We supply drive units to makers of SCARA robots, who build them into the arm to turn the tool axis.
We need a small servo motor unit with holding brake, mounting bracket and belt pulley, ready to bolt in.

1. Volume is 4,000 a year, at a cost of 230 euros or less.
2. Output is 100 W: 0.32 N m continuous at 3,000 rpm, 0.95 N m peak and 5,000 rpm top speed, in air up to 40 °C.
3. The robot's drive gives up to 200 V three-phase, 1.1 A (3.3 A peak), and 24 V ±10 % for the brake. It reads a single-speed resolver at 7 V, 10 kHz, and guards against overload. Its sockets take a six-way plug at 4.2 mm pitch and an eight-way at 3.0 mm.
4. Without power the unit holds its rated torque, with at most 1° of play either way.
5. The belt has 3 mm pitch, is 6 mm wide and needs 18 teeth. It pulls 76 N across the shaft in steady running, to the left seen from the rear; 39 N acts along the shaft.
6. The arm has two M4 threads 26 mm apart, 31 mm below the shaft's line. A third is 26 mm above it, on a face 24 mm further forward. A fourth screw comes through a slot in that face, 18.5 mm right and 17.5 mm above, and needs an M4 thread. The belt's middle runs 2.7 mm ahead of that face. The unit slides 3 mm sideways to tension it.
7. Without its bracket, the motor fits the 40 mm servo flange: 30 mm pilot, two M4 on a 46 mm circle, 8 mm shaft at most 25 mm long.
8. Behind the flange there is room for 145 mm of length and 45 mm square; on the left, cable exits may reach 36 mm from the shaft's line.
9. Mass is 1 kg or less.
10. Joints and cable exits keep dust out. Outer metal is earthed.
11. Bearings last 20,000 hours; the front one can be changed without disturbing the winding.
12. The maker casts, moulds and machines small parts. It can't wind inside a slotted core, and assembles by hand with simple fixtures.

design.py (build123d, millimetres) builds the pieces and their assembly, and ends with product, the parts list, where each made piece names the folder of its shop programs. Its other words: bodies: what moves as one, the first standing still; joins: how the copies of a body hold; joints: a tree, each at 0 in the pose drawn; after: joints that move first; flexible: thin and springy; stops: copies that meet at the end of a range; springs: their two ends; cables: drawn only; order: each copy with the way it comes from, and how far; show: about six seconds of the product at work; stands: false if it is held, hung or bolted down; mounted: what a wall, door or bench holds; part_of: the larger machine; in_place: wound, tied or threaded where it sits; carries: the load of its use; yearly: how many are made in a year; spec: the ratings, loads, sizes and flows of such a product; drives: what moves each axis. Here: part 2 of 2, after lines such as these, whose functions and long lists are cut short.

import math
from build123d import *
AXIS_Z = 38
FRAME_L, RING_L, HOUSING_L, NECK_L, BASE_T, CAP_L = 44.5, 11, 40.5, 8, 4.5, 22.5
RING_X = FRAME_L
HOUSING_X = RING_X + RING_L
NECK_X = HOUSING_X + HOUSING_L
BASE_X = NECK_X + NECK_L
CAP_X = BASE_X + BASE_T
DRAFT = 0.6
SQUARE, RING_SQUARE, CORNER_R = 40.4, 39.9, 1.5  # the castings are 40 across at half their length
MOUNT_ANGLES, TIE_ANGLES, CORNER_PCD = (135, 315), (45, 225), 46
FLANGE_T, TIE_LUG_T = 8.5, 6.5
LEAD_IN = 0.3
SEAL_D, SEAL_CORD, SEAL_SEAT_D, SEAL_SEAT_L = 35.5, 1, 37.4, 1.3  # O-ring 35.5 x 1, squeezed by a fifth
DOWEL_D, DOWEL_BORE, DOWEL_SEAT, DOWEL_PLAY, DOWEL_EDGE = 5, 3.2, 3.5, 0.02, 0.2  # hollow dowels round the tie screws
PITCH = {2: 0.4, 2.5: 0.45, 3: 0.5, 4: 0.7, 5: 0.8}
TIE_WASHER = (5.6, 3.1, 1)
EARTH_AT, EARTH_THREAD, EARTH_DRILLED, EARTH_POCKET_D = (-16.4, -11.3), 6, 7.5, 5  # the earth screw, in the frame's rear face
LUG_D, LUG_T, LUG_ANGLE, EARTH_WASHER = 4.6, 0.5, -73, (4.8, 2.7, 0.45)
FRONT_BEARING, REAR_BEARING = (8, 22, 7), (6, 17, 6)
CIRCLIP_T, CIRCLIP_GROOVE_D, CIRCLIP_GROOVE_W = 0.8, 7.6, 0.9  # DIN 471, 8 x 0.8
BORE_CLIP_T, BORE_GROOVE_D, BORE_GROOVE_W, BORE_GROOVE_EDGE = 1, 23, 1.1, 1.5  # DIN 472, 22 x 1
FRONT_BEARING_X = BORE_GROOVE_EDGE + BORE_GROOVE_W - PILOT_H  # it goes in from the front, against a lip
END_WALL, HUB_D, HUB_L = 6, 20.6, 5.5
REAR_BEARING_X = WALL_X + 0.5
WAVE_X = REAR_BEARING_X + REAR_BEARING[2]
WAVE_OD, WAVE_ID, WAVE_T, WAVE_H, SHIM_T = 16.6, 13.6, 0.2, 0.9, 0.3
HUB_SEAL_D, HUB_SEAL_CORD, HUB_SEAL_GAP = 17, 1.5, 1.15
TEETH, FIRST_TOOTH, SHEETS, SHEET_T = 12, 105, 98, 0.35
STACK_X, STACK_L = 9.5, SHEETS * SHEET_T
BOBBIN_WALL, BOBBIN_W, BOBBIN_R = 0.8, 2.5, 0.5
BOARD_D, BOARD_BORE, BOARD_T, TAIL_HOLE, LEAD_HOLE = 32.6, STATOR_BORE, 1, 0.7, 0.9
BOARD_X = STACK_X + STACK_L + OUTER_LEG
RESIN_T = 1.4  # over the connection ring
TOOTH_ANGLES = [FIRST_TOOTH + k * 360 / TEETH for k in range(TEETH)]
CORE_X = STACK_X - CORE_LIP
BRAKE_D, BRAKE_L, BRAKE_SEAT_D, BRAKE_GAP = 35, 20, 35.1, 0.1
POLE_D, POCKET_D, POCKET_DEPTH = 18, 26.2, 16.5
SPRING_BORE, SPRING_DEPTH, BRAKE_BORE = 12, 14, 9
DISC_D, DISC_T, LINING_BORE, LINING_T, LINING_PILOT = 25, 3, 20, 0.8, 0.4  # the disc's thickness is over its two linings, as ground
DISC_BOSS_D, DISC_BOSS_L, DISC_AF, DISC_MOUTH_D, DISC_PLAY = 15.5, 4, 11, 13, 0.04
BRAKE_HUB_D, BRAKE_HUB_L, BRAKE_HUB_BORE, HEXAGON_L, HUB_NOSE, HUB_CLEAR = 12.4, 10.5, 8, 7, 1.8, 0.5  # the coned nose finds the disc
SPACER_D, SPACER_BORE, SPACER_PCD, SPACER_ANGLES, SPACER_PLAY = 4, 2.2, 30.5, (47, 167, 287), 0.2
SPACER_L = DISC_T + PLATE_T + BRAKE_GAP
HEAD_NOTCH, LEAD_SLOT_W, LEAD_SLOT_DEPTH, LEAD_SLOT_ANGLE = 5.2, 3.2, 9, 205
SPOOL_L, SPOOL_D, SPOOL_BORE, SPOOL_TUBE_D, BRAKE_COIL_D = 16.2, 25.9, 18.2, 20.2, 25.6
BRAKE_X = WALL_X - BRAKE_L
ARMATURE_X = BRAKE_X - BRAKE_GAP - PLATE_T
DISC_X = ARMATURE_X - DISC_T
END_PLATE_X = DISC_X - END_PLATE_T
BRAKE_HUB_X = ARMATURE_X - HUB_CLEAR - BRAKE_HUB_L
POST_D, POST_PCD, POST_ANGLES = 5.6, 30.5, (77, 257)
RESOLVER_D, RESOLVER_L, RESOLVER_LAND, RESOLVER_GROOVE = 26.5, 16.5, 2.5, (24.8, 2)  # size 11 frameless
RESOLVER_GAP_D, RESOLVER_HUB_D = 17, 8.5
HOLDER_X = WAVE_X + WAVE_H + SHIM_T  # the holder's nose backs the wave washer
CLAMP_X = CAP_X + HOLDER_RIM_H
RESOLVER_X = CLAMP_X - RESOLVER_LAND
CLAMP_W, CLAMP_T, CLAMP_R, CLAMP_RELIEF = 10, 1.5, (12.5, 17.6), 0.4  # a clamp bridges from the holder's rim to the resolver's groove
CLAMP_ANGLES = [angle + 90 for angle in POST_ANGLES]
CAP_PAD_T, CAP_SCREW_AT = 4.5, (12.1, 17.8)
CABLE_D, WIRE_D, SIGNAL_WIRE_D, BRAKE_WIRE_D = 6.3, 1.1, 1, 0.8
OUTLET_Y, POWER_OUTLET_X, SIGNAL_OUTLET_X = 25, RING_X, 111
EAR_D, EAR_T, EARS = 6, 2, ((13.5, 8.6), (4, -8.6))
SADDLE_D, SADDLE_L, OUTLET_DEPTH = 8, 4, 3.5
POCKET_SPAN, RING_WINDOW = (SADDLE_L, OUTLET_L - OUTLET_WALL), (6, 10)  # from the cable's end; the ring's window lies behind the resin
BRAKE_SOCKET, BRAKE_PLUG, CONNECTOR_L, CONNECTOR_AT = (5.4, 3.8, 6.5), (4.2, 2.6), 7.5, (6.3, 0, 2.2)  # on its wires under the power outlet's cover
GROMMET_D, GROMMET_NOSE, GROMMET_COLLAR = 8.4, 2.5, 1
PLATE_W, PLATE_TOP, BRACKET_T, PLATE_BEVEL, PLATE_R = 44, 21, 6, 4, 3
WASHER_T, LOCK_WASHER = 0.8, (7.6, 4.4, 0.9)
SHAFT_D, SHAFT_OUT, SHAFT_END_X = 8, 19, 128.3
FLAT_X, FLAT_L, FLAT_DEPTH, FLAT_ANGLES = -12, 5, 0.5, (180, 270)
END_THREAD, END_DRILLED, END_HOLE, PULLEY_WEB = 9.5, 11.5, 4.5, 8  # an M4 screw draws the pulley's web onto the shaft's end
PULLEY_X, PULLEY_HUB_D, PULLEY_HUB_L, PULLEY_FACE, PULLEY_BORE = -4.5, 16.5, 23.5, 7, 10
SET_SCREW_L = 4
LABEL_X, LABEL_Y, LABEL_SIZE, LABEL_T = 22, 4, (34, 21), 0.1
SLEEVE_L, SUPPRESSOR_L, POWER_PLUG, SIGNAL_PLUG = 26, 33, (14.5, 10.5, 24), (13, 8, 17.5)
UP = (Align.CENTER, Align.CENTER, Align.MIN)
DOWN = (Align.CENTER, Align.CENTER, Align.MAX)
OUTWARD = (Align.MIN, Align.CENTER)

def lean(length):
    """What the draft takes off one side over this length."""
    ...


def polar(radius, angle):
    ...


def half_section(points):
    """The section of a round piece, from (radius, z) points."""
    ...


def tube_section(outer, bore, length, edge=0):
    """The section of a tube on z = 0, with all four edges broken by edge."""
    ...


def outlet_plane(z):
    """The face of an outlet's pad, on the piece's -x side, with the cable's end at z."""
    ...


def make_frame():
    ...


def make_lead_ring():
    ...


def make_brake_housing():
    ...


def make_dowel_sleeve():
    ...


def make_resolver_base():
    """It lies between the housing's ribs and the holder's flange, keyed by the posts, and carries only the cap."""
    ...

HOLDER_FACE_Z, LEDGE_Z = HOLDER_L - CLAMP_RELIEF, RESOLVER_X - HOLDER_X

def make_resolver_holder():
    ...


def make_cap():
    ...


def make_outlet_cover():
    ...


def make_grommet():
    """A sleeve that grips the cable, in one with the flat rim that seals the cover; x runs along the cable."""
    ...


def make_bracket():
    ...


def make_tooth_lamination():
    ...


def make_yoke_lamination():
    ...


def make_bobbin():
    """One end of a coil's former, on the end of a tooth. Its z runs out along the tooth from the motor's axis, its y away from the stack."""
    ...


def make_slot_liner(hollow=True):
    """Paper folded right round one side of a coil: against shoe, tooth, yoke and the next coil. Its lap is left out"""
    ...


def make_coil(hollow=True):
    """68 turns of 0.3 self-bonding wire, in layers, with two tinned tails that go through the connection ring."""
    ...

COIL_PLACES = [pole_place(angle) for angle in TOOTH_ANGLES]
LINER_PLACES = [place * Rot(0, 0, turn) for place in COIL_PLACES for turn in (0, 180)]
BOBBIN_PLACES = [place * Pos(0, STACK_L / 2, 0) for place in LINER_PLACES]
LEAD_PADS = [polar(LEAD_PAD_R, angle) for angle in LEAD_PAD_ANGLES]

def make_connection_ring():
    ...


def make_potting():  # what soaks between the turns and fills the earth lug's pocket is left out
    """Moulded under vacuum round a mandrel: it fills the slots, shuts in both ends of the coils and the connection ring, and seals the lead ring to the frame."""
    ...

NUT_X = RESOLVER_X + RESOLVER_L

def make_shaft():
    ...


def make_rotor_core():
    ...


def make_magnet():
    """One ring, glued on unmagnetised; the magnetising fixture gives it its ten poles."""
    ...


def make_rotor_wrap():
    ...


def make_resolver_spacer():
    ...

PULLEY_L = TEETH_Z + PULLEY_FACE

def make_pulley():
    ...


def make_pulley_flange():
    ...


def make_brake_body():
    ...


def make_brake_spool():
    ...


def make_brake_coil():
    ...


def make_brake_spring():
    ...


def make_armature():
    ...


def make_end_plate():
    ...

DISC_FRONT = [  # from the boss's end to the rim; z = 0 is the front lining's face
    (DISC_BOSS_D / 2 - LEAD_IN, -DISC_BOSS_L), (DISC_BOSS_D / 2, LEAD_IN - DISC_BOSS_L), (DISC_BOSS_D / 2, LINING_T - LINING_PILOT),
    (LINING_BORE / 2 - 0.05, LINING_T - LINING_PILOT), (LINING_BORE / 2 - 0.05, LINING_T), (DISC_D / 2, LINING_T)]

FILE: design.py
DISC_BACK = [(r, DISC_T - z) for r, z in DISC_FRONT[3:]]


def make_friction_disc():
    """The steel carrier of the two linings."""
    with BuildPart() as disc:
        revolve(half_section([(0, -DISC_BOSS_L), *DISC_FRONT, *DISC_BACK[::-1], (0, DISC_BACK[0][1])]), Axis.Z)
        with BuildSketch(Plane.XY.offset(-DISC_BOSS_L)):
            RegularPolygon(DISC_AF / 2, 6, major_radius=False)
        extrude(amount=DISC_BOSS_L + DISC_T, mode=Mode.SUBTRACT)
        with Locations((0, 0, -DISC_BOSS_L)):
            Cone(DISC_MOUTH_D / 2, 0, DISC_MOUTH_D / 2, align=UP, mode=Mode.SUBTRACT)
    return disc.part


def make_friction_lining():
    return ring_of(DISC_D, LINING_BORE, LINING_T)


BRAKE_HUB_OUTLINE = [(BRAKE_HUB_D / 2 - HUB_NOSE, BRAKE_HUB_L), (BRAKE_HUB_D / 2, BRAKE_HUB_L - HUB_NOSE), (BRAKE_HUB_D / 2, 0)]


def make_brake_hub():
    bore = BRAKE_HUB_BORE / 2
    with BuildPart() as hub:
        revolve(half_section([*BRAKE_HUB_OUTLINE, (bore + LEAD_IN, 0), (bore, LEAD_IN), (bore, BRAKE_HUB_L)]), Axis.Z)
        with BuildSketch(Plane.XY.offset(BRAKE_HUB_L)):
            Circle(BRAKE_HUB_D)
            RegularPolygon((DISC_AF - DISC_PLAY) / 2, 6, major_radius=False, mode=Mode.SUBTRACT)
        extrude(amount=-HEXAGON_L, mode=Mode.SUBTRACT)
    return hub.part


def make_brake_spacer():
    return ring_of(SPACER_D, SPACER_BORE, SPACER_L)


def make_resolver_clamp():
    with BuildPart() as clamp:
        with BuildSketch() as outline:
            Rectangle(CLAMP_R[1], CLAMP_W, align=OUTWARD)
            Circle(CLAMP_R[1], mode=Mode.INTERSECT)
            Circle(CLAMP_R[0], mode=Mode.SUBTRACT)
            fillet(outline.vertices(), 0.6)
            with Locations((POST_PCD / 2, 0)):
                Circle(1.1, mode=Mode.SUBTRACT)
        extrude(amount=CLAMP_T)
    return clamp.part


# ================================================================ bought parts
def ring_of(outer, bore, length):
    with BuildPart() as ring:
        revolve(tube_section(outer, bore, length), Axis.Z)
    return ring.part


def make_cap_screw(size, length):
    head, key = {2: (3.8, 1.5), 2.5: (4.5, 2), 3: (5.5, 2.5), 4: (7, 3)}[size]
    with BuildPart() as screw:
        revolve(half_section([(0, -length), (0.38 * size, -length), (size / 2, 0.12 * size - length), (size / 2, 0), (head / 2, 0),
                              (head / 2, 0.9 * size), (0.45 * head, size), (0, size)]), Axis.Z)
        with BuildSketch(Plane.XY.offset(size)):
            RegularPolygon(key / 2, 6, major_radius=False)
        extrude(amount=-0.55 * size, mode=Mode.SUBTRACT)
    return screw.part


def make_tapping_screw(size, length):
    head, high = 0.95 * size, 0.83 * size
    with BuildPart() as screw:
        revolve(half_section([(0, -length), (0.1 * size, -length), (size / 2, 0.8 * size - length), (size / 2, 0), (head, 0), (head, high), (0, high)]), Axis.Z)
        fillet(screw.edges().filter_by(GeomType.CIRCLE).sort_by(Axis.Z)[-1], high / 2)
        with BuildSketch(Plane.XY.offset(high)):
            Rectangle(size, size / 4)
            Rectangle(size / 4, size)
        extrude(amount=-high / 2, mode=Mode.SUBTRACT)
    return screw.part


def make_set_screw():
    with BuildPart() as screw:
        Cylinder(1.5, SET_SCREW_L, align=DOWN)
        chamfer(screw.edges().sort_by(Axis.Z)[0], 0.35)
        with BuildSketch():
            RegularPolygon(0.75, 6, major_radius=False)
        extrude(amount=-1.6, mode=Mode.SUBTRACT)
    return screw.part


def make_nut():
    with BuildPart() as nut:
        with BuildSketch():
            RegularPolygon(4, 6, major_radius=False)
        extrude(amount=2.5)
        revolve(half_section([(2.5, 0), (4, 0), (4.7, 0.55), (4.7, 1.95), (4, 2.5), (2.5, 2.5)]), Axis.Z, mode=Mode.INTERSECT)
    return nut.part


def make_lock_washer(outer, bore, thickness):
    """Pressed flat, as it is under its screw."""
    with BuildPart() as washer:
        add(ring_of(outer, bore, thickness))
        with Locations(Location((outer / 2, 0, thickness / 2), (30, 0, 0))):
            Box(outer / 2, 0.3, 4, mode=Mode.SUBTRACT)
    return washer.part


def make_inner_ring(bore, outside, width):
    return ring_of(bore + 0.32 * (outside - bore), bore, width)


def make_outer_ring(bore, outside, width):
    """With its two seals, which stand back from the faces."""
    lip, land = (bore + 0.32 * (outside - bore)) / 2 + 0.05, (bore + 0.68 * (outside - bore)) / 2
    with BuildPart() as ring:
        revolve(half_section([(lip, 0.3), (land, 0.3), (land, 0), (outside / 2, 0), (outside / 2, width), (land, width), (land, width - 0.3), (lip, width - 0.3)]), Axis.Z)
        chamfer(ring.edges().filter_by(GeomType.CIRCLE).group_by(SortBy.RADIUS)[-1], 0.3)
    return ring.part


def make_circlip():
    inner, lug, band, gap = CIRCLIP_GROOVE_D / 2, 3.2, 1.5, 1.8
    with BuildPart() as ring:
        with BuildSketch():
            with Locations((0, 0.2 * band)):
                Circle(inner + 0.8 * band)
            Rectangle(6.6, inner + lug, align=(Align.CENTER, Align.MAX))
            Circle(inner + lug, mode=Mode.INTERSECT)
            Circle(inner, mode=Mode.SUBTRACT)
            Rectangle(gap, inner + lug, align=(Align.CENTER, Align.MAX), mode=Mode.SUBTRACT)
            with Locations((-2.1, -5.4), (2.1, -5.4)):
                Circle(0.6, mode=Mode.SUBTRACT)
        extrude(amount=CIRCLIP_T)
    return ring.part


def make_bore_circlip():
    outer, lug, band, hole, gap = BORE_GROOVE_D / 2, 4.2, 2.5, 2, 5.1
    reach, across = outer - lug + hole, gap / 2 + hole
    turn = math.asin(across / reach)
    with BuildPart() as ring:
        with BuildSketch() as flat:
            Circle(outer + band)
            with Locations((0, -0.2 * band)):
                Circle(outer - 0.8 * band, mode=Mode.SUBTRACT)
            with Locations(Rot(0, 0, math.degrees(turn)) * Pos(-gap / 4, -outer, 0)):
                Rectangle(2 * hole + gap / 2, 2 * lug)
            mirror(about=Plane.YZ)
            Circle(outer, mode=Mode.INTERSECT)
            Rectangle(gap, 2 * outer, align=(Align.CENTER, Align.MAX), mode=Mode.SUBTRACT)
            fillet(flat.vertices(), 0.2 * band)
            with Locations(*[(side * across, -reach * math.cos(turn)) for side in (-1, 1)]):
                Circle(hole / 2, mode=Mode.SUBTRACT)
        extrude(amount=BORE_CLIP_T)
    return ring.part


def make_wave_washer():
    rise = (WAVE_H - WAVE_T) / 2
    rims = [Edge.make_spline([(*polar(d / 2, a), rise + rise * math.cos(math.radians(3 * a))) for a in range(0, 360, 10)], periodic=True) for d in (WAVE_ID, WAVE_OD)]
    with BuildPart() as washer:
        extrude(Face.make_surface_from_curves(*rims), amount=WAVE_T, dir=(0, 0, 1))
    return washer.part


def make_o_ring(bore, cord):
    """At its free size; its seat squeezes it."""
    with BuildPart() as ring:
        Torus((bore + cord) / 2, cord / 2)
    return ring.part


def make_resolver_stator():
    shell, bore, (groove, width) = RESOLVER_D / 2, RESOLVER_GAP_D / 2 + 0.25, RESOLVER_GROOVE
    with BuildPart() as stator:
        revolve(half_section([(bore, 1), (shell - 1.5, 1), (shell - 1.5, 0), (shell, 0), (shell, RESOLVER_LAND), (groove / 2, RESOLVER_LAND),
                              (groove / 2, RESOLVER_LAND + width), (shell, RESOLVER_LAND + width), (shell, RESOLVER_L), (shell - 1.5, RESOLVER_L),
                              (shell - 1.5, RESOLVER_L - 1), (bore, RESOLVER_L - 1)]), Axis.Z)
    return stator.part


def make_resolver_rotor():
    with BuildPart() as rotor:
        add(ring_of(RESOLVER_HUB_D, REAR_BEARING[0], RESOLVER_L))
        for z, length in ((1.5, 5), (8.5, 6.5)):  # the rotary transformer and the wound core
            with Locations((0, 0, z)):
                add(ring_of(RESOLVER_GAP_D, RESOLVER_HUB_D, length))
    return rotor.part


LUG_BARREL = (-3.8, 4)  # where the barrel stands, and how high


def make_earth_lug():
    with BuildPart() as lug:
        with BuildSketch():
            Circle(LUG_D / 2)
            with Locations((LUG_BARREL[0] / 2, 0)):
                SlotCenterToCenter(-LUG_BARREL[0], 2.2)
            Circle(1.35, mode=Mode.SUBTRACT)
        extrude(amount=LUG_T)
        with Locations((LUG_BARREL[0], 0, LUG_T)):
            add(ring_of(2, WIRE_D + 0.1, LUG_BARREL[1] - LUG_T))
    return lug.part


def make_label():
    with BuildPart() as label:
        with BuildSketch():
            RectangleRounded(*LABEL_SIZE, 1.5)
        extrude(amount=LABEL_T)
    return label.part


def make_end_sleeve():
    """Shrunk over the jacket's end, and down onto the wires beyond it."""
    jacket, wires, wall, step = CABLE_D / 2, 2.1, 0.5, 0.6 * SLEEVE_L
    with BuildPart() as sleeve:
        revolve(half_section([(jacket, 0), (jacket + wall, 0), (jacket + wall, step), (wires + wall, step + 2.5), (wires + wall, SLEEVE_L),
                              (wires, SLEEVE_L), (wires, step + 2.3), (jacket, step - 0.2)]), Axis.Z)
    return sleeve.part


def make_suppressor():
    with BuildPart() as sleeve:
        revolve(half_section([(0, 0), (1.9, 0), (1.9, 10), (2.8, 12), (3.4, 17), (3.4, SUPPRESSOR_L - 4), (2, SUPPRESSOR_L), (0, SUPPRESSOR_L)]), Axis.Z)
    return sleeve.part


POWER_WAYS = [(4.2 * column, 4.2 * row) for row in (-0.5, 0.5) for column in (-1, 0, 1)]  # 4.2 pitch
SIGNAL_WAYS = [(3 * column, 3 * row) for row in (-0.5, 0.5) for column in (-1.5, -0.5, 0.5, 1.5)]  # 3.0 pitch


def make_plug(size, ways, cell, latch):
    """A crimp housing: the wires enter at z = 0, and a latch ramp on one side keys it."""
    width, high, length = size
    with BuildPart() as plug:
        with BuildSketch():
            RectangleRounded(width, high, 0.6)
        extrude(amount=length)
        with BuildSketch():
            RectangleRounded(width + 1.4, high + 0.6, 0.6)
        extrude(amount=0.3 * length)
        with BuildSketch(Plane.YZ):
            Polygon((high / 2, 0), (high / 2 + latch, 0.65 * length), (high / 2 + latch / 4, length), (high / 2, length), align=None)
        extrude(amount=width / 5, both=True)
        with Locations(*ways):
            Box(cell, cell, 4, align=UP, mode=Mode.SUBTRACT)
        with Locations(*[(*way, length) for way in ways]):
            Box(cell, cell, 8, align=DOWN, mode=Mode.SUBTRACT)
            with Locations((0, 0, -8)):
                Cylinder(cell / 5, 6, align=UP)  # the crimped contacts
    return plug.part


BRAKE_WAYS = [(1.25 * column, 0) for column in (-0.5, 0.5)]  # 1.25 pitch


def make_brake_connector():  # socket and plug are drawn mated, as one piece
    """The cable's two brake cores enter the socket at z = 0, and the brake's own leads the plug at the other end."""
    with BuildPart() as connector:
        Box(*BRAKE_SOCKET, align=UP)
        Box(*BRAKE_PLUG, CONNECTOR_L, align=UP)
        with Locations(*[(*way, z) for way in BRAKE_WAYS for z in (0, CONNECTOR_L)]):
            Box(1, 1.2, 3, mode=Mode.SUBTRACT)
    return connector.part


# ================================================================ places
TURNED_OVER = Rot(180, 0, 0)


def station(x, angle=0, radius=0):
    """A place on the motor's axis, or beside it at an angle and a radius."""
    return Location(Plane((x, 0, AXIS_Z), x_dir=(0, 1, 0), z_dir=(1, 0, 0))) * Rot(0, 0, angle) * Pos(radius, 0, 0)


def spot(x, y, above):
    return Vector(x, y, AXIS_Z + above)


def heading(start, toward, roll=0):
    """A place at start whose z points toward another point."""
    way = (toward - start).normalized()
    return Location(Plane(start, x_dir=Vector(0, 0, 1).cross(way), z_dir=way)) * Rot(0, 0, roll)


OUTLETS = [station(x) * Location(outlet_plane(0)) for x in (POWER_OUTLET_X, SIGNAL_OUTLET_X)]
EARTH_LUG = station(FRAME_L) * Pos(*EARTH_AT, 0) * Rot(0, 0, LUG_ANGLE)
CONNECTOR = OUTLETS[0] * Location(Plane(CONNECTOR_AT, x_dir=(0, 1, 0), z_dir=(1, 0, 0)))
POWER_SLEEVE = heading(spot(20, 32, 19), spot(46, 32, 21))
POWER_PLUG_AT = heading(spot(74, 32, 22), spot(100, 32, 22), -55)
SIGNAL_SLEEVE = heading(spot(-60, -12, 0), spot(-63, 13, 0))
SIGNAL_PLUG_AT = heading(spot(-57, 40, 0), spot(-54, 57, 0), -35)
SUPPRESSOR = heading(spot(29, 29, 26), spot(54, 8, 25))

if __name__ == "__main__":
    tooth_sheet, yoke_sheet, bobbin, coil, liner = make_tooth_lamination(), make_yoke_lamination(), make_bobbin(), make_coil(), make_slot_liner()
    seal, cover, grommet, sleeve, dowel = make_o_ring(SEAL_D, SEAL_CORD), make_outlet_cover(), make_grommet(), make_end_sleeve(), make_dowel_sleeve()
    spacer, clamp, washer, lock_washer, set_screw = make_brake_spacer(), make_resolver_clamp(), ring_of(9, 4.3, WASHER_T), make_lock_washer(*LOCK_WASHER), make_set_screw()
    m2x5, m2x10, m2x12, m25x25, m3x30, m4x16 = (make_cap_screw(*size) for size in ((2, 5), (2, 10), (2, 12), (2.5, 25), (3, 30), (4, 16)))
    cap_screw, outlet_screw, tie_washer, lining = make_tapping_screw(1.6, 8), make_tapping_screw(2.2, 6.5), make_lock_washer(*TIE_WASHER), make_friction_lining()
    sheets = [station(STACK_X + k * SHEET_T, FIRST_TOOTH) for k in range(SHEETS)]
    mounts = [station(-BRACKET_T, angle, CORNER_PCD / 2) * TURNED_OVER for angle in MOUNT_ANGLES]
    assembly = Compound(children=[
        station(0) * make_frame(),  # Frame-1
        station(FRONT_BEARING_X) * make_outer_ring(*FRONT_BEARING),  # Front bearing outer ring-1
        station(FRONT_BEARING_X) * make_inner_ring(*FRONT_BEARING),  # Front bearing inner ring-1
        station(FRONT_BEARING_X - BORE_CLIP_T, 180) * make_bore_circlip(),  # Bore circlip-1
        *[place * tooth_sheet for place in sheets],  # Tooth lamination
        *[place * yoke_sheet for place in sheets],  # Yoke lamination
        *[station(0) * place * bobbin for place in BOBBIN_PLACES],  # Bobbin
        *[station(0) * place * coil for place in COIL_PLACES],  # Stator coil
        *[station(0) * place * liner for place in LINER_PLACES],  # Slot liner
        station(BOARD_X) * make_connection_ring(),  # Connection ring-1
        station(0) * make_potting(),  # Potting-1
        station(0) * make_shaft(),  # Shaft-1
        station(CORE_X) * make_rotor_core(),  # Rotor core-1
        station(STACK_X) * make_magnet(),  # Magnet-1
        station(STACK_X) * make_rotor_wrap(),  # Rotor wrap-1
        station(FRONT_BEARING_X - CIRCLIP_T) * make_circlip(),  # Circlip-1
        station(RING_X) * make_lead_ring(),  # Lead ring-1
        *[station(x) * seal for x in (HOUSING_X + SEAL_SEAT_L / 2, CAP_X + SEAL_SEAT_L / 2)],  # Housing O-ring
        *[station(RING_X - DOWEL_SEAT, a, CORNER_PCD / 2) * dowel for a in TIE_ANGLES],  # Dowel sleeve
        station(HOUSING_X) * make_brake_housing(),  # Brake housing-1
        *[station(HOUSING_X + TIE_LUG_T, a, CORNER_PCD / 2) * tie_washer for a in TIE_ANGLES],  # Tie washer
        *[station(HOUSING_X + TIE_LUG_T + TIE_WASHER[2], a, CORNER_PCD / 2) * m3x30 for a in TIE_ANGLES],  # Tie screw
        station(BRAKE_X) * make_brake_body(),  # Brake body-1
        station(BRAKE_X + POCKET_DEPTH - SPOOL_L) * make_brake_spool(),  # Brake spool-1
        station(BRAKE_X + POCKET_DEPTH - SPOOL_L + BOBBIN_WALL) * make_brake_coil(),  # Brake coil-1
        station(BRAKE_X - BRAKE_GAP) * make_brake_spring(),  # Brake spring-1
        station(ARMATURE_X) * make_armature(),  # Armature-1
        station(DISC_X) * make_friction_disc(),  # Friction disc-1
        *[station(x) * lining for x in (DISC_X, ARMATURE_X - LINING_T)],  # Friction lining
        station(BRAKE_HUB_X) * make_brake_hub(),  # Brake hub-1
        *[station(DISC_X, a, SPACER_PCD / 2) * spacer for a in SPACER_ANGLES],  # Brake spacer
        station(END_PLATE_X) * make_end_plate(),  # End plate-1
        *[station(END_PLATE_X, a, SPACER_PCD / 2) * TURNED_OVER * m2x12 for a in SPACER_ANGLES],  # End plate screw
        *[station(BRAKE_X, a, POST_PCD / 2) * TURNED_OVER * m25x25 for a in POST_ANGLES],  # Brake screw
        EARTH_LUG * make_earth_lug(),  # Earth lug-1
        EARTH_LUG * Pos(0, 0, LUG_T) * ring_of(*EARTH_WASHER),  # Earth washer-1
        EARTH_LUG * Pos(0, 0, LUG_T + EARTH_WASHER[2]) * make_cap_screw(2.5, 6),  # Earth screw-1
        CONNECTOR * make_brake_connector(),  # Brake connector-1
        station(REAR_BEARING_X) * make_outer_ring(*REAR_BEARING),  # Rear bearing outer ring-1
        station(REAR_BEARING_X) * make_inner_ring(*REAR_BEARING),  # Rear bearing inner ring-1
        station(WAVE_X) * make_wave_washer(),  # Wave washer-1
        station(WAVE_X + WAVE_H) * ring_of(WAVE_OD + 0.2, WAVE_ID - 0.2, SHIM_T),  # Shim-1
        station(NECK_X + HUB_L + HUB_SEAL_GAP / 2) * make_o_ring(HUB_SEAL_D, HUB_SEAL_CORD),  # Hub O-ring-1
        station(BASE_X) * make_resolver_base(),  # Resolver base-1
        station(HOLDER_X) * make_resolver_holder(),  # Resolver holder-1
        *[station(HOLDER_X + HOLDER_FACE_Z, a, POST_PCD / 2) * m2x10 for a in POST_ANGLES],  # Holder screw
        station(WAVE_X) * make_resolver_spacer(),  # Resolver spacer-1
        station(RESOLVER_X) * make_resolver_rotor(),  # Resolver rotor-1
        station(RESOLVER_X) * make_resolver_stator(),  # Resolver stator-1
        station(NUT_X) * make_nut(),  # Resolver nut-1
        *[station(CLAMP_X, a) * clamp for a in CLAMP_ANGLES],  # Resolver clamp
        *[station(CLAMP_X + CLAMP_T, a, POST_PCD / 2) * m2x5 for a in CLAMP_ANGLES],  # Clamp screw
        station(CAP_X) * make_cap(),  # Cap-1
        *[station(CAP_X + CAP_PAD_T) * Pos(a * CAP_SCREW_AT[0], b * CAP_SCREW_AT[1], 0) * cap_screw for a in (-1, 1) for b in (-1, 1)],  # Cap screw
        *[place * grommet for place in OUTLETS],  # Grommet
        *[place * cover for place in OUTLETS],  # Outlet cover
        *[place * Pos(*ear, EAR_T) * outlet_screw for place in OUTLETS for ear in EARS],  # Outlet screw
        station(PULLEY_X) * TURNED_OVER * make_pulley(),  # Pulley-1
        station(PULLEY_X - PULLEY_L) * TURNED_OVER * make_pulley_flange(),  # Pulley flange-1
        station(-SHAFT_OUT - PULLEY_WEB) * TURNED_OVER * m4x16,  # Pulley screw-1
        *[station(FLAT_X, a, SHAFT_D / 2 - FLAT_DEPTH + SET_SCREW_L) * Rot(0, 90, 0) * set_screw for a in FLAT_ANGLES],  # Set screw
        station(0) * make_bracket(),  # Bracket-1
        *[place * washer for place in mounts],  # Washer
        *[place * Pos(0, 0, WASHER_T) * lock_washer for place in mounts],  # Lock washer
        *[place * Pos(0, 0, WASHER_T + LOCK_WASHER[2]) * m4x16 for place in mounts],  # Bracket screw
        Location(spot(LABEL_X, LABEL_Y, SQUARE / 2 - lean(LABEL_X))) * Rot(0, DRAFT, 0) * make_label(),  # Label-1
        *[place * sleeve for place in (POWER_SLEEVE, SIGNAL_SLEEVE)],  # End sleeve
        SUPPRESSOR * make_suppressor(),  # Suppressor-1
        POWER_PLUG_AT * make_plug(POWER_PLUG, POWER_WAYS, 3.4, 4),  # Power plug-1
        SIGNAL_PLUG_AT * make_plug(SIGNAL_PLUG, SIGNAL_WAYS, 2.4, 1.5),  # Signal plug-1
    ])


# ================================================================ product
def copies(name, count):
    return [f"{name}-{k + 1}" for k in range(count)]


def on(place, x, y, z, way=(0, 0, 1)):
    """A point of a cable and its direction, given in a piece's place."""
    point = (place * Pos(x, y, z)).position
    return ["stator", list(point), list((place * Pos(Vector(x, y, z) + Vector(way))).position - point)]


def at(x, y, above, way=None):
    return ["stator", list(spot(x, y, above))] + ([list(way)] if way else [])


def wire(colour, *through, d=WIRE_D):
    return {"d": d, "finish": colour + " plastic", "through": list(through)}


def into_jacket(outlet, above, side=0):
    """The last bend of a wire in an outlet, and its way into the jacket."""
    return [at(outlet + SADDLE_L, side - OUTLET_Y, above, FORWARD), at(outlet + 1, side - OUTLET_Y, above, FORWARD)]


def to_plug(sleeve, plug, way):
    return [on(sleeve, way[0] / 4, way[1] / 3, SLEEVE_L - 9), on(sleeve, way[0] / 4, way[1] / 3, SLEEVE_L), on(plug, *way, -1), on(plug, *way, 4)]


def step(names, way, travel):
    return {"put": names if isinstance(names, list) else [names], "from": list(way), "travel": travel}


def radial(angle):
    return (0, *polar(1, angle))


FORWARD, BACK, OUT = (-1, 0, 0), (1, 0, 0), (0, -1, 0)
TOOTH_SHEETS, YOKE_SHEETS, LININGS = copies("Tooth lamination", SHEETS), copies("Yoke lamination", SHEETS), copies("Friction lining", 2)
BOBBINS, COILS, LINERS = copies("Bobbin", 2 * TEETH), copies("Stator coil", TEETH), copies("Slot liner", 2 * TEETH)
BLACK, PLATED = "black plastic", "zinc steel"
PBT = "PBT-GF30 V0"
SIGNAL_COLOURS = ("#2a8fd0", "#8ec5e8", "#a5642f", "#1f6fb0", "#e0b8a8", "orange")
WINDOW_X = POWER_OUTLET_X + sum(RING_WINDOW) / 2
BRAKE_LEADS = station(BRAKE_X, LEAD_SLOT_ANGLE)

product = {
    "name": "Servo motor unit, 40 mm, 100 W, with brake, resolver, bracket and pulley",
    "yearly": 4000,
    "part_of": "SCARA robot",
    "stands": False,
    "mounted": ["Bracket-1"],
    "pieces": {
        "Frame": {"folder": "frame", "material": "aluminium A380", "finish": "aluminium"},
        "Brake housing": {"folder": "brake_housing", "material": "aluminium A380", "finish": "aluminium"},
        "Lead ring": {"folder": "lead_ring", "material": PBT, "finish": BLACK},
        "Resolver base": {"folder": "resolver_base", "material": PBT, "finish": BLACK},
        "Cap": {"folder": "cap", "material": PBT, "finish": BLACK},
        "Outlet cover": {"folder": "outlet_cover", "material": PBT, "finish": BLACK},
        "Grommet": {"folder": "grommet", "material": "rubber NBR", "finish": "black rubber"},
        "Bracket": {"folder": "bracket", "material": "cast steel", "finish": PLATED},
        "Dowel sleeve": {"folder": "dowel_sleeve", "material": "free-cutting steel 11SMnPb30", "finish": "steel"},
        "Tooth lamination": {"folder": "tooth_lamination", "material": "electrical steel M270-35A", "finish": "steel"},
        "Yoke lamination": {"folder": "yoke_lamination", "material": "electrical steel M270-35A", "finish": "steel"},
        "Bobbin": {"folder": "bobbin", "material": "PPS-GF40", "finish": "#d8ccb0 plastic"},  # for class F, like wire and resin
        "Connection ring": {"folder": "connection_ring", "material": "FR4", "finish": "green"},
        "Shaft": {"folder": "shaft", "material": "steel C45", "finish": "steel", "threads": [{"male": True, "d": 5, "pitch": PITCH[5], "from": [0, 0, NUT_X], "to": [0, 0, SHAFT_END_X]}]},
        "Rotor core": {"folder": "rotor_core", "material": "free-cutting steel 11SMnPb30", "finish": "steel"},
        "Resolver holder": {"folder": "resolver_holder", "material": "aluminium 6061-T6", "finish": "aluminium"},
        "Resolver spacer": {"folder": "resolver_spacer", "material": "stainless steel 303", "finish": "stainless steel"},
        "Resolver clamp": {"folder": "resolver_clamp", "material": "stainless spring steel 301", "finish": "stainless steel"},
        "Pulley": {"folder": "pulley", "material": "aluminium 6061-T6", "finish": "aluminium"},
        "Pulley flange": {"folder": "pulley_flange", "material": "aluminium 6061-T6", "finish": "aluminium"},
        "Brake body": {"folder": "brake_body", "material": "free-cutting steel 11SMnPb30", "finish": PLATED},
        "Brake spool": {"folder": "brake_spool", "material": PBT, "finish": "white plastic"},
        "Brake spring": {"folder": "brake_spring", "material": "spring steel", "finish": "steel"},
        "Armature": {"folder": "armature", "material": "steel DC01", "finish": "steel"},
        "End plate": {"folder": "end_plate", "material": "steel DC01", "finish": "steel"},
        "Friction disc": {"folder": "friction_disc", "material": "free-cutting steel 11SMnPb30", "finish": "steel"},
        "Brake hub": {"folder": "brake_hub", "material": "free-cutting steel 11SMnPb30", "finish": "steel"},
        "Brake spacer": {"folder": "brake_spacer", "material": "stainless steel 303", "finish": "stainless steel"},
        "Stator coil": {"bought": "self-bonding enamelled copper wire 0.3, 0.35 overall at most, class F, 68 turns: motor winding 200 V 1.1 A", "material": "copper", "finish": "copper", "grams": 3.7},
        "Slot liner": {"bought": "aramid slot paper 0.13, class H, 36 wide", "material": "aramid paper", "finish": "#e8dfc0 plastic", "grams": 0.06, "flexible": True},
        "Friction lining": {"bought": "holding brake friction lining, ring 25 x 20 x 0.8 with 0.2 of grinding stock, static friction 0.4 or more on steel, to 200 C", "material": "friction composite",
                            "finish": "brown plastic", "grams": 0.28},
        "Brake coil": {"bought": "enamelled copper wire 0.15, 1300 turns: brake coil 24 V 6 W", "material": "copper", "finish": "copper", "grams": 14.7},
        "Potting": {"bought": "filled epoxy potting resin, class F, 1 W/mK, 18 kV/mm", "material": "epoxy resin", "finish": "dark grey plastic", "grams": 9},
        "Magnet": {"bought": "radially oriented neodymium ring magnet 40SH, 20 x 15 x 34.3, epoxy coated", "material": "neodymium", "finish": "dark grey paint", "grams": 35},
        "Rotor wrap": {"bought": "glass tape 0.08 with epoxy, wound to 0.2", "material": "glass fibre tape", "finish": "#c9b45a plastic", "grams": 0.8},
        "Front bearing outer ring": {"bought": "BEARING 608"},
        "Front bearing inner ring": {"bought": "BEARING 608"},
        "Rear bearing outer ring": {"bought": "ball bearing 606-2RS, 6 x 17 x 6", "material": "bearing steel 100Cr6", "finish": "steel", "grams": 4.3},
        "Rear bearing inner ring": {"bought": "ball bearing 606-2RS, 6 x 17 x 6", "material": "bearing steel 100Cr6", "finish": "steel", "grams": 1.7},
        "Circlip": {"bought": "shaft circlip DIN 471 8 x 0.8, groove 7.6 x 0.9", "material": "spring steel", "finish": "blackened spring steel", "grams": 0.24, "flexible": True},
        "Bore circlip": {"bought": "bore circlip DIN 472 22 x 1, groove 23 x 1.1", "material": "spring steel", "finish": "blackened spring steel", "grams": 1.01},
        "Wave washer": {"bought": "wave spring washer for bearing 606, 16.6 x 13.6 x 0.2, 20 N", "material": "spring steel", "finish": "bright steel", "grams": 0.1, "flexible": True},
        "Shim": {"bought": "shim ring 13.4 x 16.8 x 0.3, steel", "material": "spring steel", "finish": "steel", "grams": 0.2},
        "Resolver stator": {"bought": "frameless brushless resolver, size 11, single speed, 26.5 x 16.5, bore 6, 7 V 10 kHz", "material": "steel and copper", "finish": "steel", "grams": 28},
        "Resolver rotor": {"bought": "frameless brushless resolver, size 11, single speed, 26.5 x 16.5, bore 6, 7 V 10 kHz", "material": "steel and copper", "finish": "#5d6b2f plastic", "grams": 14},
        "Housing O-ring": {"bought": "ORING 35.5x1", "material": "rubber NBR"},
        "Hub O-ring": {"bought": "ORING 17x1.5", "material": "rubber NBR"},
        "End plate screw": {"bought": "ISO4762 M2x12"},
        "Holder screw": {"bought": "ISO4762 M2x10"},
        "Clamp screw": {"bought": "ISO4762 M2x5"},
        "Brake screw": {"bought": "ISO4762 M2.5x25"},
        "Earth screw": {"bought": "ISO4762 M2.5x6", "finish": PLATED},
        "Tie screw": {"bought": "ISO4762 M3x30", "finish": PLATED},
        "Pulley screw": {"bought": "ISO4762 M4x16"},
        "Bracket screw": {"bought": "ISO4762 M4x16", "finish": PLATED},
        "Cap screw": {"bought": "TAPPING 1.6x8", "finish": "nickel"},
        "Outlet screw": {"bought": "TAPPING 2.2x6.5", "finish": "nickel"},
        "Set screw": {"bought": "ISO4026 M3x4"},
        "Resolver nut": {"bought": "ISO4035 M5"},
        "Washer": {"bought": "ISO7089 M4", "finish": PLATED},
        "Lock washer": {"bought": "spring lock washer M4, DIN 127 B, 4.4 x 7.6 x 0.9", "material": "zinc steel", "finish": PLATED, "grams": 0.19},
        "Tie washer": {"bought": "spring lock washer M3, DIN 7980, square section, 3.1 x 5.6 x 1", "material": "zinc steel", "finish": PLATED, "grams": 0.13},
        "Earth washer": {"bought": "ribbed conical lock washer M2.5 for cap screws, 2.7 x 4.8 x 0.45", "material": "zinc steel", "finish": PLATED, "grams": 0.04},
        "Earth lug": {"bought": "crimp ring terminal M2.5, angled, 0.5 mm2, for the earth wire", "material": "copper", "finish": "tin", "grams": 0.12},
        "Label": {"bought": "self-adhesive polyester label 34 x 21", "material": "PET", "finish": "white plastic", "grams": 0.1},

        "End sleeve": {"bought": "heat-shrink tube 9/3, 26 long", "material": "polyolefin", "finish": "#333335 plastic", "grams": 0.4},
        "Suppressor": {"bought": "brake surge suppressor, varistor 39 V, in a heat-shrink sleeve", "material": "polyolefin", "finish": BLACK, "grams": 1.5},
        "Power plug": {"bought": "crimp plug housing, 6 ways, 4.2 pitch, 600 V 5 A, with contacts", "material": "PA6", "finish": "#eeeee0 plastic", "grams": 4},
        "Brake connector": {"bought": "wire-to-wire crimp plug and socket, 2 ways, 1.25 pitch, 125 V 1 A, keyed, friction lock", "material": "PA6", "finish": "#eeeee0 plastic", "grams": 0.15},
        "Signal plug": {"bought": "crimp plug housing, 8 ways, 3.0 pitch, with contacts", "material": "PA6", "finish": BLACK, "grams": 2},
    },
    "bodies": {
        "stator": ["Frame-1"],
        # The friction disc turns with the hub, but also floats along it by the air gap
        "rotor": ["Shaft-1", "Rotor core-1", "Magnet-1", "Rotor wrap-1", "Front bearing inner ring-1", "Rear bearing inner ring-1", "Circlip-1", "Brake hub-1", "Friction disc-1",
                  *LININGS, "Resolver spacer-1", "Resolver rotor-1", "Resolver nut-1", "Pulley-1", "Pulley flange-1", "Pulley screw-1", *copies("Set screw", 2)],
        "armature": ["Armature-1"],
    },
    # The machine screws but for the earth and tie screws, the set screws and the resolver's nut are set with medium thread locker, which is no piece here
    "joins": [
        *[[a, b, "glue"] for stack in (TOOTH_SHEETS, YOKE_SHEETS) for a, b in zip(stack, stack[1:])],  # bonding varnish
        *[[tooth, yoke, "press"] for tooth, yoke in zip(TOOTH_SHEETS, YOKE_SHEETS)],
        *[[yoke, "Frame-1", "press"] for yoke in YOKE_SHEETS],  # a shrink fit into the bare frame at 200 C, before resin, lead ring and bearing
        *[[COILS[k // 2], piece, "glue"] for pieces in (BOBBINS, LINERS) for k, piece in enumerate(pieces)],  # the wire's bonding coat
        *[[coil, "Connection ring-1", "solder"] for coil in COILS],
        *[["Potting-1", piece, "glue"] for piece in ("Frame-1", "Lead ring-1", "Connection ring-1", *COILS)],
        ["Rotor core-1", "Shaft-1", "press"],
        ["Magnet-1", "Rotor core-1", "glue"],  # an elastic adhesive, cured at 150 C with the ring centred in a fixture: the core grows with heat and the ring doesn't
        ["Rotor wrap-1", "Magnet-1", "glue"],
        *[[lining, "Friction disc-1", "glue"] for lining in LININGS],  # bonded hot, under pressure
        ["Bore circlip-1", "Frame-1", "snap"],
        ["Front bearing inner ring-1", "Shaft-1", "press"],
        ["Rear bearing inner ring-1", "Shaft-1", "press"],
        ["Circlip-1", "Shaft-1", "snap"],
        ["Brake hub-1", "Shaft-1", "press"],
        ["Brake coil-1", "Brake spool-1", "linked"],
        ["Brake spool-1", "Brake body-1", "glue"],
        ["Pulley flange-1", "Pulley-1", "press"],
        ["Label-1", "Frame-1", "glue"],
    ],
    "joints": [
        {"name": "brake", "type": "slide", "on": "stator", "moves": "armature", "at": [ARMATURE_X, 0, AXIS_Z], "axis": BACK, "range": [0, BRAKE_GAP]},
        {"name": "shaft", "type": "hinge", "on": "stator", "moves": "rotor", "at": [0, 0, AXIS_Z], "axis": BACK, "after": {"brake": BRAKE_GAP}},
    ],
    "stops": [
        {"joint": "brake", "at": 0, "between": ["Armature-1", "Friction lining-2"]},
        {"joint": "brake", "at": BRAKE_GAP, "between": ["Armature-1", "Brake body-1"]},
    ],
    "springs": [{"copy": "Brake spring-1", "from": ["armature", [BRAKE_X - BRAKE_GAP, 0, AXIS_Z]], "to": ["stator", [BRAKE_X + SPRING_DEPTH, 0, AXIS_Z]]}],
    # Brake: 58 N on two linings of 11.3 mean radius hold 0.52 N m at a friction of 0.4, and 0.35 when glazed to 0.3 with the spring a tenth weak.
    # The coil's 340 ampere-turns pull the armature off with 165 N; at 100 C and 21.6 V with 137 N, and with 65 N when the gap has worn to 0.2.
    # Braked, the shaft has 0.4 degrees of play each way in the hexagon, and the armature as much on its spacers.
    # Pulley: its screw's 3.5 kN keeps the web shut on the shaft's end up to 4.4 N m of bending; 150 N of belt pull at peak torque make 2.1 N m there.
    "drives": [
        {"joint": "shaft", "by": ["Stator coil-1", "Magnet-1"], "rated": 0.32, "peak": 0.95, "speed": 30000, "brake": True},
    ],
    "carries": [{"on": ["Pulley-1"], "newtons": 76, "way": OUT}],
    # Supply, all from the robot's controller, which also holds the fuses and the motor's overload protection:
    #   motor, up to 200 V three-phase, 1.1 A rated, 3.3 A peak: power plug 3, 2 and 5, red, white, black (0.3 mm2), connection ring, twelve coils in star;
    #   earth: power plug 1, green, lug with its own screw in the frame; the brake housing is bonded to the frame by the two clamped steel dowels;
    #   brake, 24 V DC, 0.26 A: power plug 6 and 4, yellow and blue, brake connector, brake coil, with the suppressor across them;
    #   a stop cuts this rail and the motor's;
    #   resolver, 7 V at 10 kHz, 50 mA: signal plug, three twisted pairs for excitation, sine and cosine.
    # Each core is one wire from its terminal to its plug; it is drawn only where it is out of the jacket
    "cables": [
        {"d": CABLE_D, "finish": "#2b2b2d rubber", "through": [
            at(POWER_OUTLET_X + SADDLE_L, -OUTLET_Y, 0, FORWARD), at(POWER_OUTLET_X - GROMMET_NOSE, -OUTLET_Y, 0, FORWARD), at(22, -29.5, 0, (-1, -0.22, 0)),
            at(-12, -33.5, 0, FORWARD), at(-39, -23, 1, (-1, 1, 0.07)), at(-49, 0, 3, (0.05, 1, 0.15)), at(-34, 24, 8.5, (1, 0.65, 0.25)),
            at(-4, 32, 15.5, (1, 0.03, 0.18)), on(POWER_SLEEVE, 0, 0, 0), on(POWER_SLEEVE, 0, 0, 15)]},
        {"d": CABLE_D, "finish": "#2b2b2d rubber", "through": [
            at(SIGNAL_OUTLET_X + SADDLE_L, -OUTLET_Y, 0, FORWARD), at(SIGNAL_OUTLET_X - GROMMET_NOSE, -OUTLET_Y, 0, FORWARD), at(84, -25, 7, (-1, -0.06, 0.5)),
            at(58, -29, 15.3, (-1, -0.26, 0)), at(25, -38, 12, (-1, -0.3, -0.2)), at(-17, -47.5, 2, (-1, 0, -0.18)), at(-47, -35.5, 0, (-1, 1, 0)),
            on(SIGNAL_SLEEVE, 0, 0, 0), on(SIGNAL_SLEEVE, 0, 0, 15)]},
        *[wire(colour, at(BOARD_X + BOARD_T, *pad, BACK), at(BOARD_X + BOARD_T + RESIN_T, *pad, BACK), at(WINDOW_X + 0.3, -17, pad[1] / 5 + 0.6, (0, -1, -pad[1] / 12)),
               at(WINDOW_X - 0.3, -21, pad[1] / 6 + 0.6, (-0.3, -1, 0)), *into_jacket(POWER_OUTLET_X, pad[1] / 6 + 0.6, 1)) for colour, pad in zip(("red", "white", "black"), LEAD_PADS)],
        wire("green", on(EARTH_LUG, LUG_BARREL[0], 0, 1), on(EARTH_LUG, LUG_BARREL[0], 0, LUG_BARREL[1]), at(WINDOW_X - 0.8, -17.6, -5, (0.2, -0.3, 1)),
             at(WINDOW_X - 0.6, -21, -2.4, (-0.3, -1, 0.2)), *into_jacket(POWER_OUTLET_X, -1.7, 1)),
        *[wire(colour, on(BRAKE_LEADS, BRAKE_COIL_D / 2, way[0], LEAD_SLOT_DEPTH - 3, (1, 0, -0.4)), on(BRAKE_LEADS, 15.4, way[0], 1.5, (0, 0, -1)),
               on(BRAKE_LEADS, 15.4, way[0], END_PLATE_X - BRAKE_X - 1, (0, 0, -1)), at(56.5, -14, -4.5 - way[0], (-1, 0, 0.4)), at(WINDOW_X + 1.2, -17, -3 - way[0], OUT),
               at(WINDOW_X + 1.2, -20.3, -2.6 - way[0], OUT), at(56.5, -22.3, -1.5 - way[0], (1, 0, 0.3)), at(59, -22.5, -0.5 - way[0], (1, -0.2, 0.2)),
               at(61, -24.8, -way[0], OUT), on(CONNECTOR, -way[0], 0, CONNECTOR_L, (0, 0, -1)), on(CONNECTOR, -way[0], 0, CONNECTOR_L - 1.5, (0, 0, -1)), d=BRAKE_WIRE_D)
          for colour, way in zip(("yellow", "blue"), BRAKE_WAYS)],
        *[wire(colour, on(CONNECTOR, -way[0], 0, 1.5, (0, 0, -1)), on(CONNECTOR, -way[0], 0, 0, (0, 0, -1)), *into_jacket(POWER_OUTLET_X, -way[0], -1.7), d=BRAKE_WIRE_D)
          for colour, way in zip(("yellow", "blue"), BRAKE_WAYS)],
        *[wire(colour, *to_plug(POWER_SLEEVE, POWER_PLUG_AT, way)) for colour, way in zip(("green", "white", "red", "blue", "black", "yellow"), POWER_WAYS)],
        wire("yellow", on(POWER_PLUG_AT, *POWER_WAYS[5], 4, (0, 0, -1)), on(POWER_PLUG_AT, *POWER_WAYS[5], 0, (0, 0, -1)), at(66, 23, 28, (-0.35, -1, 0.3)), at(55, 9, 32, (-1, 0.1, 0)),
             at(41, 21.5, 32, (-0.75, 1, -0.05)), at(30, 35, 29, (-1, 0.3, -0.3)), on(SUPPRESSOR, 0, 0, 0), d=1.5),
        wire("blue", on(POWER_PLUG_AT, *POWER_WAYS[3], 4, (0, 0, -1)), on(POWER_PLUG_AT, *POWER_WAYS[3], 0, (0, 0, -1)), at(64, 19, 24, (-0.3, -1, 0)),
             at(59.5, 7, 25, (-1, -0.7, 0)), on(SUPPRESSOR, 0, 0, SUPPRESSOR_L, (0, 0, -1)), d=1.5),
        *[wire(colour, at(RESOLVER_X + 12 + row, -RESOLVER_D / 2, column, OUT), at(RESOLVER_X + 12 + row, -20.5, column, OUT), *into_jacket(SIGNAL_OUTLET_X, column, -row), d=SIGNAL_WIRE_D)
          for colour, (row, column) in zip(SIGNAL_COLOURS, [(r, c) for r in (-0.5, 0.5) for c in (-1, 0, 1)])],
        *[wire(colour, *to_plug(SIGNAL_SLEEVE, SIGNAL_PLUG_AT, way), d=SIGNAL_WIRE_D)
          for colour, way in zip(SIGNAL_COLOURS, [*SIGNAL_WAYS[:3], *SIGNAL_WAYS[5:]])],
    ],
    # The cables have no steps. Each jacket ends in its grommet, outside the window; only cores pass the window. The earth and phase cores belong
    # to the frame's half and are fast before the resin; the brake brings its own two leads and is plugged in under the cover
    "order": [
        {"group": "tooth stack", "steps": [step(sheet, BACK, 5) for sheet in TOOTH_SHEETS]},
        {"group": "yoke stack", "steps": [step(sheet, BACK, 5) for sheet in YOKE_SHEETS]},
        *[{"group": f"pole {k + 1}", "steps": [  # on a mandrel of the tooth's size
            {"put": BOBBINS[2 * k:2 * k + 2]}, {"put": [coil], "in_place": "wound"}, {"put": LINERS[2 * k:2 * k + 2], "in_place": "wound"}]} for k, coil in enumerate(COILS)],
        {"group": "stator", "steps": [
            {"put": ["@tooth stack"]},
            *[step(f"@pole {k + 1}", radial(angle), 15) for k, angle in enumerate(TOOTH_ANGLES)],
            step("@yoke stack", FORWARD, 45)]},
        {"group": "rotor", "steps": [  # then magnetised, and balanced with putty on the magnet's two ends
            {"put": ["Shaft-1"]}, step("Rotor core-1", BACK, 125), step("Magnet-1", BACK, 125), {"put": ["Rotor wrap-1"], "in_place": "wound"}, step("Brake hub-1", BACK, 75)]},
        {"group": "brake winding", "steps": [{"put": ["Brake spool-1"]}, {"put": ["Brake coil-1"], "in_place": "wound"}]},
        {"group": "lined disc", "steps": [  # then ground on both linings to its thickness within 0.01, which sets the air gap; they are drawn as ground
            {"put": ["Friction disc-1"]}, step(LININGS[0], FORWARD, 10), step(LININGS[1], BACK, 10)]},
        {"group": "brake", "steps": [  # the disc is centred on a mandrel while the end plate is screwed down, and the spring keeps it there
            {"put": ["Brake body-1"]}, step("@brake winding", FORWARD, 20), step("Brake spring-1", FORWARD, 20), step(copies("Brake spacer", 3), FORWARD, 15),
            step("Armature-1", FORWARD, 15), step("@lined disc", FORWARD, 15), step("End plate-1", FORWARD, 15), step(copies("End plate screw", 3), FORWARD, 20)]},
        {"group": "rear housing", "steps": [{"put": ["Brake housing-1"]}, step("@brake", FORWARD, 45), step(copies("Brake screw", 2), FORWARD, 45)]},
        {"group": "flanged pulley", "steps": [{"put": ["Pulley-1"]}, step("Pulley flange-1", FORWARD, 10)]},
        {"put": ["Frame-1"]}, step("@stator", BACK, 45),
        step("Connection ring-1", BACK, 10), step(copies("Dowel sleeve", 2), BACK, 15),  # when the frame has cooled
        step("Earth lug-1", BACK, 10), step("Earth washer-1", BACK, 10), step("Earth screw-1", BACK, 15),
        step("Lead ring-1", BACK, 20), {"put": ["Potting-1"], "in_place": "poured"},  # the ring slides down its four cores; the phases are soldered in through its open rear
        step("@rotor", BACK, 75), step(["Front bearing outer ring-1", "Front bearing inner ring-1"], FORWARD, 30),
        step("Circlip-1", FORWARD, 20), step("Bore circlip-1", FORWARD, 20),  # with their lugs on opposite sides
        step("Housing O-ring-1", BACK, 80),
        step("@rear housing", BACK, 80),  # the shaft is turned until its hub drops into the disc; the brake's plug is drawn out through the window over the last 15 mm
        step(copies("Tie washer", 2), BACK, 45), step(copies("Tie screw", 2), BACK, 75),
        step(["Rear bearing outer ring-1", "Rear bearing inner ring-1"], BACK, 45), step("Wave washer-1", BACK, 40), step("Shim-1", BACK, 40),
        step("Resolver spacer-1", BACK, 40), step("Resolver base-1", BACK, 40), step("Hub O-ring-1", BACK, 35), step("Resolver holder-1", BACK, 40), step(copies("Holder screw", 2), BACK, 35),
        step(["Resolver rotor-1", "Resolver stator-1"], BACK, 30), step("Resolver nut-1", BACK, 10),
        *[step(clamp, radial(angle), 10) for clamp, angle in zip(copies("Resolver clamp", 2), CLAMP_ANGLES)],
        step(copies("Clamp screw", 2), BACK, 35), step("Housing O-ring-2", BACK, 25), step("Cap-1", BACK, 30), step(copies("Cap screw", 4), BACK, 30),
        step(copies("Grommet", 2), OUT, 15), step("Brake connector-1", OUT, 15),  # mated outside the pocket, and laid in
        step(copies("Outlet cover", 2), OUT, 15), step(copies("Outlet screw", 4), OUT, 15),
        step("@flanged pulley", FORWARD, 20), step("Pulley screw-1", FORWARD, 30),
        *[step(screw, radial(angle), 10) for screw, angle in zip(copies("Set screw", 2), FLAT_ANGLES)],
        step("Bracket-1", FORWARD, 45), step(copies("Washer", 2), FORWARD, 30), step(copies("Lock washer", 2), FORWARD, 30), step(copies("Bracket screw", 2), FORWARD, 45),
        step("Label-1", (0, 0, 1), 10),
        *[step(name, place.z_axis.direction, 30) for name, place in (("End sleeve-1", POWER_SLEEVE), ("End sleeve-2", SIGNAL_SLEEVE), ("Power plug-1", POWER_PLUG_AT),
                                                                     ("Signal plug-1", SIGNAL_PLUG_AT))],
        step("Suppressor-1", (0, 0, 1), 20),
    ],
    "show": [
        {"move": {"brake": BRAKE_GAP}, "seconds": 0.4},
        {"move": {"shaft": 720}, "seconds": 2.2},
        {"move": {"shaft": 630}, "seconds": 0.8},
        {"move": {"shaft": 0}, "seconds": 2.2},
        {"move": {"brake": 0}, "seconds": 0.4},
    ],
    "spec": {
        "grams": 860,
        "volts": 200, "watts": 100,
        "loads": [{"on": "Pulley-1", "newtons": 39, "way": BACK}, {"joint": "shaft", "newton_metres": 0.95}],
    },
}
